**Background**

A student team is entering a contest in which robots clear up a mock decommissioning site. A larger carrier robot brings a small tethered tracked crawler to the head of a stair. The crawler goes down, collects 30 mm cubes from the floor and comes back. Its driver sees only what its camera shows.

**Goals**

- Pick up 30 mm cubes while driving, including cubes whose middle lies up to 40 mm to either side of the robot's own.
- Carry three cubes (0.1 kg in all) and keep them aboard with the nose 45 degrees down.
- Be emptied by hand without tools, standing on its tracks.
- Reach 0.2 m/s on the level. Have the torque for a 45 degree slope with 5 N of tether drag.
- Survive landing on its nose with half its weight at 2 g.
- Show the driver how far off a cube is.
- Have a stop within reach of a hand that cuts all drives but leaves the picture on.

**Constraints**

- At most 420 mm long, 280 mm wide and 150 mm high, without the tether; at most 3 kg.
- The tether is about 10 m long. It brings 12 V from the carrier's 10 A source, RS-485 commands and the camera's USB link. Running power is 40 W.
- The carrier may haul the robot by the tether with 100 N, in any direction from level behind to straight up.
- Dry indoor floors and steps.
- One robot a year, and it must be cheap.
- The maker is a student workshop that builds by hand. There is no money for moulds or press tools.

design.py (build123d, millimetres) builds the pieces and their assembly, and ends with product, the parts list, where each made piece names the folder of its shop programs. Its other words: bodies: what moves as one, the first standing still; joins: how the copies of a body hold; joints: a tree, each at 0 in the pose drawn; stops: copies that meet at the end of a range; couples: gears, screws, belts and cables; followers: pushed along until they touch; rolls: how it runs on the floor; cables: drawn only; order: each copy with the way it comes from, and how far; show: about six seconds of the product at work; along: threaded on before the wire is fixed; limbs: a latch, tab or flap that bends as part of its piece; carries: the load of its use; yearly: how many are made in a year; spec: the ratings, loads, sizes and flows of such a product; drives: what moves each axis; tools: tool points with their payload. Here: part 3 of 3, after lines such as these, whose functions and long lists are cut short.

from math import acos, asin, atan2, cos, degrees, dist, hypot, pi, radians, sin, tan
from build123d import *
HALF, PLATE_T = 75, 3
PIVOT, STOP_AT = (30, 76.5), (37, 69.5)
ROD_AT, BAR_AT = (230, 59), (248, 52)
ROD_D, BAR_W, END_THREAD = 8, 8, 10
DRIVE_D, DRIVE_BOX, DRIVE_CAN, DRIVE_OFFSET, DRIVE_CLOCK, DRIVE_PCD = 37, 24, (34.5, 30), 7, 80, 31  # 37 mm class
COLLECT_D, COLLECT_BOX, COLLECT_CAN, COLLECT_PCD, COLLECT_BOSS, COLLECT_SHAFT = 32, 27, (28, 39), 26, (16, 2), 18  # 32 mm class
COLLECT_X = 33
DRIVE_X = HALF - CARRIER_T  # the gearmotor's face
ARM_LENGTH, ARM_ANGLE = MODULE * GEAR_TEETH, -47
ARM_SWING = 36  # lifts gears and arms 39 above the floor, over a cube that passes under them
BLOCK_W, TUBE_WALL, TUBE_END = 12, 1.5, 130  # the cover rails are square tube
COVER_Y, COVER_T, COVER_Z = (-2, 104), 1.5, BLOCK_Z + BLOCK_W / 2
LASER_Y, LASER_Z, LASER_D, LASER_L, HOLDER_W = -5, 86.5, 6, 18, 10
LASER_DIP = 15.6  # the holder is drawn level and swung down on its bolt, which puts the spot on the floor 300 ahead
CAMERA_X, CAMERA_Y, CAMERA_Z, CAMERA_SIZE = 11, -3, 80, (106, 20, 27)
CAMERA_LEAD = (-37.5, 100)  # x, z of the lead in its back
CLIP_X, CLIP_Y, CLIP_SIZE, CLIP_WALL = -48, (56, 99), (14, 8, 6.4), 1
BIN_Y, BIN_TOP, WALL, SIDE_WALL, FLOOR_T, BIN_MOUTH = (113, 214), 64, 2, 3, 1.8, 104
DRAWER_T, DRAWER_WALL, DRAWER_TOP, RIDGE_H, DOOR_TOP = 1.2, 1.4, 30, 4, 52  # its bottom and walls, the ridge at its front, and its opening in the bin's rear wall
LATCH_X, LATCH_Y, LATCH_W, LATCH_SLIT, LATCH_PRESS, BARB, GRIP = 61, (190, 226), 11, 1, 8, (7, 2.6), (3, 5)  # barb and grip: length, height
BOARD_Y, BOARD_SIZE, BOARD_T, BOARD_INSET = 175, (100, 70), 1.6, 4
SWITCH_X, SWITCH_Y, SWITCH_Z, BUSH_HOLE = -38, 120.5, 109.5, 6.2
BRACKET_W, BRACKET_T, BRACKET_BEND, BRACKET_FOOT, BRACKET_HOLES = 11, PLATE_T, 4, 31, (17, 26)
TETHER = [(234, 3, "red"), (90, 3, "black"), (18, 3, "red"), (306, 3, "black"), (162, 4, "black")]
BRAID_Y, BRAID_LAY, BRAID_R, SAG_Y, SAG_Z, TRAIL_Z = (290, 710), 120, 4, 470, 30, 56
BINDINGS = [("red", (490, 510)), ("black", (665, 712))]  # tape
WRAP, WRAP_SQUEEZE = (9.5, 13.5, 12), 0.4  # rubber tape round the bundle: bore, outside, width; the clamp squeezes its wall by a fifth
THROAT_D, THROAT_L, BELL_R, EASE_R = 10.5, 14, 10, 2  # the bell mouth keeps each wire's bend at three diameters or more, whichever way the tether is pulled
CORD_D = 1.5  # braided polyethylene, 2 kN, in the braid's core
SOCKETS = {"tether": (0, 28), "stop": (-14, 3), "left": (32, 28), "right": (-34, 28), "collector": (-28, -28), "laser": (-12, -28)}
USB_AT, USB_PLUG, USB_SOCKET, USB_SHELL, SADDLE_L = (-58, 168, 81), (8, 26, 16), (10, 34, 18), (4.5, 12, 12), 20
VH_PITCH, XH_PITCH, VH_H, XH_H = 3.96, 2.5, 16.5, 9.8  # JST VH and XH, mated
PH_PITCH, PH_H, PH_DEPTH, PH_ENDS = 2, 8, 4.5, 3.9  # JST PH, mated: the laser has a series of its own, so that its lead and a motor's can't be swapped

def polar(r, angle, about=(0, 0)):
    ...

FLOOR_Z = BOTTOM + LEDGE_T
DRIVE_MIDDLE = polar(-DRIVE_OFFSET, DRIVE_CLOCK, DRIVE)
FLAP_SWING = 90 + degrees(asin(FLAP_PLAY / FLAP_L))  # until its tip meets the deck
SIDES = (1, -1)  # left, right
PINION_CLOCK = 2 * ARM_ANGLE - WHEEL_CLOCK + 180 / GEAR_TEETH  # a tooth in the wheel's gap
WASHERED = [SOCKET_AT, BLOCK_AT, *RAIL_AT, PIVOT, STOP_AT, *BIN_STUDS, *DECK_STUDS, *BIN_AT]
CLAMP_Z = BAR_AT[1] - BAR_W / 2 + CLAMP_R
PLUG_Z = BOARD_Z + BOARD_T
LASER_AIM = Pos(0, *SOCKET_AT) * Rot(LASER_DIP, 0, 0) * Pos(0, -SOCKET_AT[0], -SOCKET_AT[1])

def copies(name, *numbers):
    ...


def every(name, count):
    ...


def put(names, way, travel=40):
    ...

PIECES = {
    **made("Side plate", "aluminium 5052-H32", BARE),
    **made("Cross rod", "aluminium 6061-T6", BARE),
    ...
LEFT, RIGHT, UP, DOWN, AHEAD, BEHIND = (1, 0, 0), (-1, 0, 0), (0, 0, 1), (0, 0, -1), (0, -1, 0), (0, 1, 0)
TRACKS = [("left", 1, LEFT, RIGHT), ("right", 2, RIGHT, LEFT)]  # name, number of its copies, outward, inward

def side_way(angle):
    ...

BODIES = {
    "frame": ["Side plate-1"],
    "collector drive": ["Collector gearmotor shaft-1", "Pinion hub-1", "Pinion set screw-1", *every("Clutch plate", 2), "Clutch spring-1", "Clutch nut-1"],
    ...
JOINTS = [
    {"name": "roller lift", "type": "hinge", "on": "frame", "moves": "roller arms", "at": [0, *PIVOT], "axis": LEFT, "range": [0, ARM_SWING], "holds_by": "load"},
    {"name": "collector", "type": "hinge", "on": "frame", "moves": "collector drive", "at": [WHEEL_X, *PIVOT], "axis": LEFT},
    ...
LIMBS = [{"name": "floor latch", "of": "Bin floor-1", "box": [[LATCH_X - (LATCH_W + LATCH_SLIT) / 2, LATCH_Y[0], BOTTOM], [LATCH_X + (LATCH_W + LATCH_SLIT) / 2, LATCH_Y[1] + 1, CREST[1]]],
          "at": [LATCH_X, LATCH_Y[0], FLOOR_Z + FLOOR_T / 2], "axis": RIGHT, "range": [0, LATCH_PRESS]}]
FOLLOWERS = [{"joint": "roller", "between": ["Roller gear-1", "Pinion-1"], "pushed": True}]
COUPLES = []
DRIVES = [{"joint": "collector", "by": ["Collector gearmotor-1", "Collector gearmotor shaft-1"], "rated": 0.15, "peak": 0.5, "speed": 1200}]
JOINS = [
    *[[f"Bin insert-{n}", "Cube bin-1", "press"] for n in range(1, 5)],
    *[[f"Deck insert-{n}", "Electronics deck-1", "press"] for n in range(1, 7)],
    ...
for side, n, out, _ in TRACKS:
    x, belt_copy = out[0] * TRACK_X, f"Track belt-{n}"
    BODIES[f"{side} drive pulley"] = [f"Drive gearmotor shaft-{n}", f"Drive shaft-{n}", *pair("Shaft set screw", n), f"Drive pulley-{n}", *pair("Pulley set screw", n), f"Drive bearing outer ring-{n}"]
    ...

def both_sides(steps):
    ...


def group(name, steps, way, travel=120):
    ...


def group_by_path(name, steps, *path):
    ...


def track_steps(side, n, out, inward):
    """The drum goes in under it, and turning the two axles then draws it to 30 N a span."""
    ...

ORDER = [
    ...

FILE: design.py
    *group("collector drive", [
        {"put": ["Motor bracket-1"]}, put(copies("Mount screw", 3, 4), DOWN, 15), put(copies("Foot nut", 3, 4), UP, 15),
        put(["Collector gearmotor-1", "Collector gearmotor shaft-1"], RIGHT, 60), put(every("Collector motor screw", 4), LEFT, 15),
        put(["Pinion hub-1"], LEFT, 20), put(["Pinion set screw-1"], side_way(PINION_CLOCK), 10),
        *group("pinion", [{"put": ["Pinion-1"]}, put(["Clutch lining-1"], RIGHT, 10), put(["Clutch lining-2"], LEFT, 15)], LEFT, 20),
        *[put([c], LEFT, 15) for c in ("Clutch plate-1", "Clutch spring-1", "Clutch plate-2", "Clutch nut-1")],
        *group("motor ring", [{"put": ["Motor ring-1"]}, put(copies("Mount screw", 1, 2), DOWN, 15), put(copies("Foot nut", 1, 2), UP, 15)], RIGHT, 50),
        put(["Camera-1", "Camera focus ring-1"], AHEAD), put(every("Camera screw", 2), DOWN, 15),
        *group("cover", [{"put": ["Cover-1"]}, put(every("Cable clip", len(CLIP_Y)), DOWN, 10)], UP, 30),
        put(["Wide camera strap-1", "Narrow camera strap-1"], UP, 15), put(copies("Cover washer", 5, 6, 7, 8), UP, 10), put(every("Mount nut", 4), UP, 10)], side_way(ARM_ANGLE + 180)),
    put(every("Cover washer", 4), UP, 10), put(copies("Spring washer", *[2 * len(WASHERED) + k for k in range(1, 5)]), UP, 10), put(every("Cover screw", 4), UP, 15),
    {"put": ["Tether clamp-1"], "path": [[0, 0, BAR_W + 1], [0, 50, 0]]}, {"put": ["Tether wrap-1"], "in_place": "wound"}, {"put": ["Tether clamp-2"], "path": [[0, 0, 2], [0, 50, 0]]},
    put(every("Clamp washer", 2), UP), put(copies("Spring washer", *[2 * len(WASHERED) + k for k in (5, 6)]), UP), put(every("Clamp screw", 2), UP, 55),
    *group_by_path("camera lead", [{"put": ["Camera socket-1"]}, put(["Camera plug-1"], AHEAD, 15)], (6, 0, 3), (0, 0, 50)), {"put": ["Socket tie-1"], "in_place": "tied"},
    *both_sides(track_steps),
    put(["Bin floor-1"], BEHIND, 120),
    *group("lid", [{"put": ["Lid-1"]}, put(copies("Magnet", 5, 6, 7, 8), DOWN, 10)], UP, 20),
]


def cable(d, colour, *points):
    """Points on the frame, each a place and a direction."""
    finish = {"red": "#c81e32 plastic", "black": "black plastic"}[colour]
    return {"d": d, "finish": finish, "through": [["frame", [round(v, 2) for v in at], [round(v, 3) for v in way]] for at, way in points]}


def into_plug(name, offset, height):
    """Straight down into one pole of a plug."""
    x, y = SOCKETS[name][0] + offset, BOARD_Y + SOCKETS[name][1]
    return [((x, y, PLUG_Z + height + 1), DOWN), ((x, y, PLUG_Z + height), DOWN)]


def through_clips(offset):
    """Rearward under the cover, over the roller's gear and the arms' rod."""
    return [((CLIP_X + offset, y, COVER_Z - CLIP_SIZE[2] / 2), BEHIND) for y in (CLIP_Y[0] - CLIP_SIZE[1] / 2, CLIP_Y[1] + CLIP_SIZE[1] / 2)]


def drive_lead(s, pole, colour):
    tag, name = polar(10.25 * pole, DRIVE_CLOCK + 90, DRIVE_MIDDLE), "left" if s > 0 else "right"
    x = s * (DRIVE_X - DRIVE_BOX - DRIVE_CAN[1] - 4)
    return cable(1.6, colour, ((x, *tag), (-s, 0, 0)), ((s * (6 - pole), tag[0] - 8, tag[1] + 9), (0, -0.8, 0.6)), ((s * (21 - pole), 224, 98 - pole), (0.7 * s, -0.7, 0)),
                 *into_plug(name, -s * pole * XH_PITCH / 2, XH_H))


def collector_lead(pole, colour):
    x, y = COLLECT_X - COLLECT_BOX - COLLECT_CAN[1] - 4, PIVOT[0] + 10.25 * pole
    return cable(1.6, colour, ((x, y, PIVOT[1]), RIGHT), ((-46 + pole, y, 86), UP), *through_clips(4 + 0.9 * pole), ((-43 + pole, 128, 94), (0.3, 0.95, 0)),
                 *into_plug("collector", pole * XH_PITCH / 2, XH_H))


def laser_lead(pole, colour):
    x = BLOCK_W - HALF + HOLDER_W / 2 + 0.7 * pole
    tail = [(tuple((LASER_AIM * Pos(x, LASER_Y + LASER_L + back, LASER_Z)).position), side_way(LASER_DIP)) for back in (0, 3)]
    return cable(1.2, colour, *tail, ((x + 10, 34, 95), (0.2, 0.8, 0.55)), *through_clips(0.7 + 0.7 * pole),
                 ((x + 11, 124, 100), BEHIND), ((-30, 138 - pole, 98), (1, 0.3, 0)), *into_plug("laser", pole * PH_PITCH / 2, PH_H))


def camera_lead():
    x, y, z = USB_AT
    return cable(4, "black", ((CAMERA_LEAD[0], CAMERA_Y, CAMERA_LEAD[1]), BEHIND), ((CLIP_X - 3, 28, COVER_Z - 4), BEHIND), *through_clips(-3), ((x, y - USB_PLUG[1], z), BEHIND))


def switch_lead(pole, colour):
    y = SWITCH_Y + 2.4 * pole
    return cable(2.2, colour, ((SWITCH_X + BRACKET_T + 13, y, SWITCH_Z), LEFT), ((-10, y, SWITCH_Z - 1 + 2 * pole), LEFT), ((8 - 6 * pole, y + 4, 102), (0.3, 0.5, -0.8)),
                 ((-2 - 3 * pole, 158, 101), (-0.5, 0.85, 0)), *into_plug("stop", -pole * VH_PITCH / 2, VH_H))


THROAT_Y = (BAR_AT[0] - THROAT_L / 2, BAR_AT[0] + THROAT_L / 2)


def trail(y):
    """The tether's middle: it sags behind the robot and rises toward the carrier."""
    end, high = (BRAID_Y[0], CLAMP_Z) if y < SAG_Y else (BRAID_Y[1], TRAIL_Z)
    return Vector(0, y, SAG_Z + (high - SAG_Z) * sin(pi / 2 * (y - SAG_Y) / (end - SAG_Y)) ** 2)


def braid(k):
    """One strand, from the tether's far end to the clamp."""
    points = []
    for y in range(BRAID_Y[1], BRAID_Y[0] - 1, -BRAID_LAY // 4):
        place = lambda v: trail(v) + Vector(BRAID_R, 0, 0).rotate(Axis.Y, 360 * (v - THROAT_Y[1]) / BRAID_LAY - TETHER[k][0])
        points.append((tuple(place(y)), tuple((place(y) - place(y + 0.1)).normalized())))
    return points


def tether_wire(k):
    angle, d, colour = TETHER[k]
    x, z = polar((WRAP[0] - d) / 2, angle, (0, CLAMP_Z))
    way = [*braid(k), *[((x, y, z), AHEAD) for y in reversed(THROAT_Y)]]
    if k < 4:  # up over the cross rod, and in an arch to the plug
        pole, top, plug_y = (k - 1.5) * VH_PITCH, PLUG_Z + VH_H + 1, BOARD_Y + SOCKETS["tether"][1]
        bend, arch = THROAT_Y[0] - ROD_AT[0], (ROD_AT[0] - plug_y) / 2
        return cable(d, colour, *way, (((x + pole) / 2, ROD_AT[0], z + bend), UP), ((pole, ROD_AT[0], top), UP), ((pole, plug_y + arch, top + arch), AHEAD), *into_plug("tether", pole, VH_H))
    (side, y, high), bend = USB_AT, 5 * d
    end = y + USB_SOCKET[1]
    return cable(d, colour, *way, ((side + bend + 5, end + bend + 2, high), RIGHT), ((side, end, high), AHEAD))


def haul_cord():
    """Shorter than the wires, so that it alone takes the carrier's pull. It runs through the clamp in their middle, and so round the same bell as they, to a hitch on the cross rod; its knot is left out"""
    core = [(tuple(trail(y)), tuple((trail(y) - trail(y + 1)).normalized())) for y in range(BRAID_Y[1], BRAID_Y[0] - 1, -BRAID_LAY // 2)]
    hitch = [((k * CORD_D / 3, *polar((ROD_D + CORD_D) / 2, 90 + 90 * k, ROD_AT)), side_way(180 + 90 * k)) for k in range(9)]
    return cable(CORD_D, "black", *core, *[((0, y, CLAMP_Z), AHEAD) for y in reversed(THROAT_Y)], *hitch)


POLES = ((1, "red"), (-1, "black"))
# Supply: 12 V from the carrier's 10 A source, behind a 5 A blade fuse there, on the tether's first red and black wire (1.25 mm2) to J1, the 4 A time-lag fuse and the reverse-polarity transistor.
# Motor rail: 12 V, 2.9 A at rated load and 5.6 A for a second with all three motors stalled, through the stop switch (6 A, on J2, 0.75 mm2), which cuts all three drives.
# The bulk capacitor stands ahead of the switch, and a diode keeps the logic's own charged, so that logic and camera stay on when it opens or closes.
# Left and right track motor: bridges U4 and U5, limited to 2.1 A, on J3 and J4 (0.33 mm2). Collector motor: bridge U6, limited to 1.4 A, on J5 (0.33 mm2).
# Each bridge reports its current to the controller, which shuts it off after one second at the limit, and backs the collector out after three seconds at the clutch's slipping torque.
# Logic rail: 5 V, 0.1 A from U1, for the controller U2, the RS-485 transceiver U3 (the tether's second red and black wire) and the laser (Q2, on J6, 0.13 mm2).
# Camera: 5 V, 0.2 A and its video through the plug and socket on the deck, on the tether's USB lead, which has a repeater at 5 m. There are no brakes, encoders or fans.
CABLES = [
    *[tether_wire(k) for k in range(len(TETHER))],
    haul_cord(),
    camera_lead(),
    *[cable(11.5, colour, *[(tuple(trail(v)), tuple((trail(v + 1) - trail(v)).normalized())) for v in ends]) for colour, ends in BINDINGS],
    *[drive_lead(s, *pole) for s in SIDES for pole in POLES],
    *[lead(*pole) for lead in (collector_lead, laser_lead) for pole in POLES],
    switch_lead(1, "black"), switch_lead(-1, "red"),
]

product = {
    "name": "Small tethered tracked crawler robot",
    "yearly": 1,
    "pieces": PIECES,
    "bodies": BODIES,
    "joins": JOINS,
    "joints": JOINTS,
    "limbs": LIMBS,
    "stops": [{"joint": "roller lift", "at": 0, "between": ["Left roller arm-1", "Cube bin-1"]},
              {"joint": "roller lift", "at": ARM_SWING, "between": ["Left roller arm-1", "Cover rail-1"]},
              {"joint": "bin floor", "at": 0, "between": ["Bin floor-1", "Cube bin-1"]},
              {"joint": "bin flap", "at": 0, "between": ["Bin flap-1", "Cube bin-1"]},
              {"joint": "bin flap", "at": FLAP_SWING, "between": ["Bin flap-1", "Electronics deck-1"]}],
    "couples": COUPLES,
    "followers": FOLLOWERS,
    "drives": DRIVES,
    "rolls": {"along": AHEAD, "wheels": [[f"{side} track", f"Drive pulley-{n}"] for side, n, _, _ in TRACKS]},
    "cables": CABLES,
    "order": ORDER,
    "show": [{"move": {"roll": 200, "collector": -720}, "seconds": 1.5, "steady": True},
             {"move": {"roll": 260, "collector": -1080, "clutch": 330, "roller lift": ARM_SWING}, "seconds": 0.8, "steady": True},
             {"move": {"roll": 300, "collector": -1440, "roller lift": 0, "bin flap": 60}, "seconds": 0.8, "steady": True},
             {"move": {"bin flap": 0}, "seconds": 0.2},
             {"move": {"roll": 0}, "seconds": 1.7},
             {"move": {"floor latch": LATCH_PRESS}, "seconds": 0.3},
             {"move": {"bin floor": BIN_Y[1] - BIN_Y[0]}, "seconds": 0.9}],
    "tools": [{"on": "Bin floor-1", "at": [0, sum(BIN_Y) / 2, FLOOR_Z + DRAWER_T], "payload_kg": 0.1}],  # three cubes
    "carries": [{"on": ["Bin floor-1"], "newtons": 1}],
    "spec": {"grams": 2000, "volts": 12, "watts": 40,  # mass and power are estimates
             "loads": [{"on": "Cross rod-1", "newtons": 100, "way": BEHIND, "at": [0, *ROD_AT]},  # hauled back by its cord
                       {"on": "Tether clamp-2", "newtons": hypot(100, 100), "way": side_way(135),  # or upward, when both legs of the cord bear on the bell
                        "at": [0, *polar(BELL_R, -45, (THROAT_Y[1], CLAMP_Z + THROAT_D / 2 + BELL_R))]}]},
}
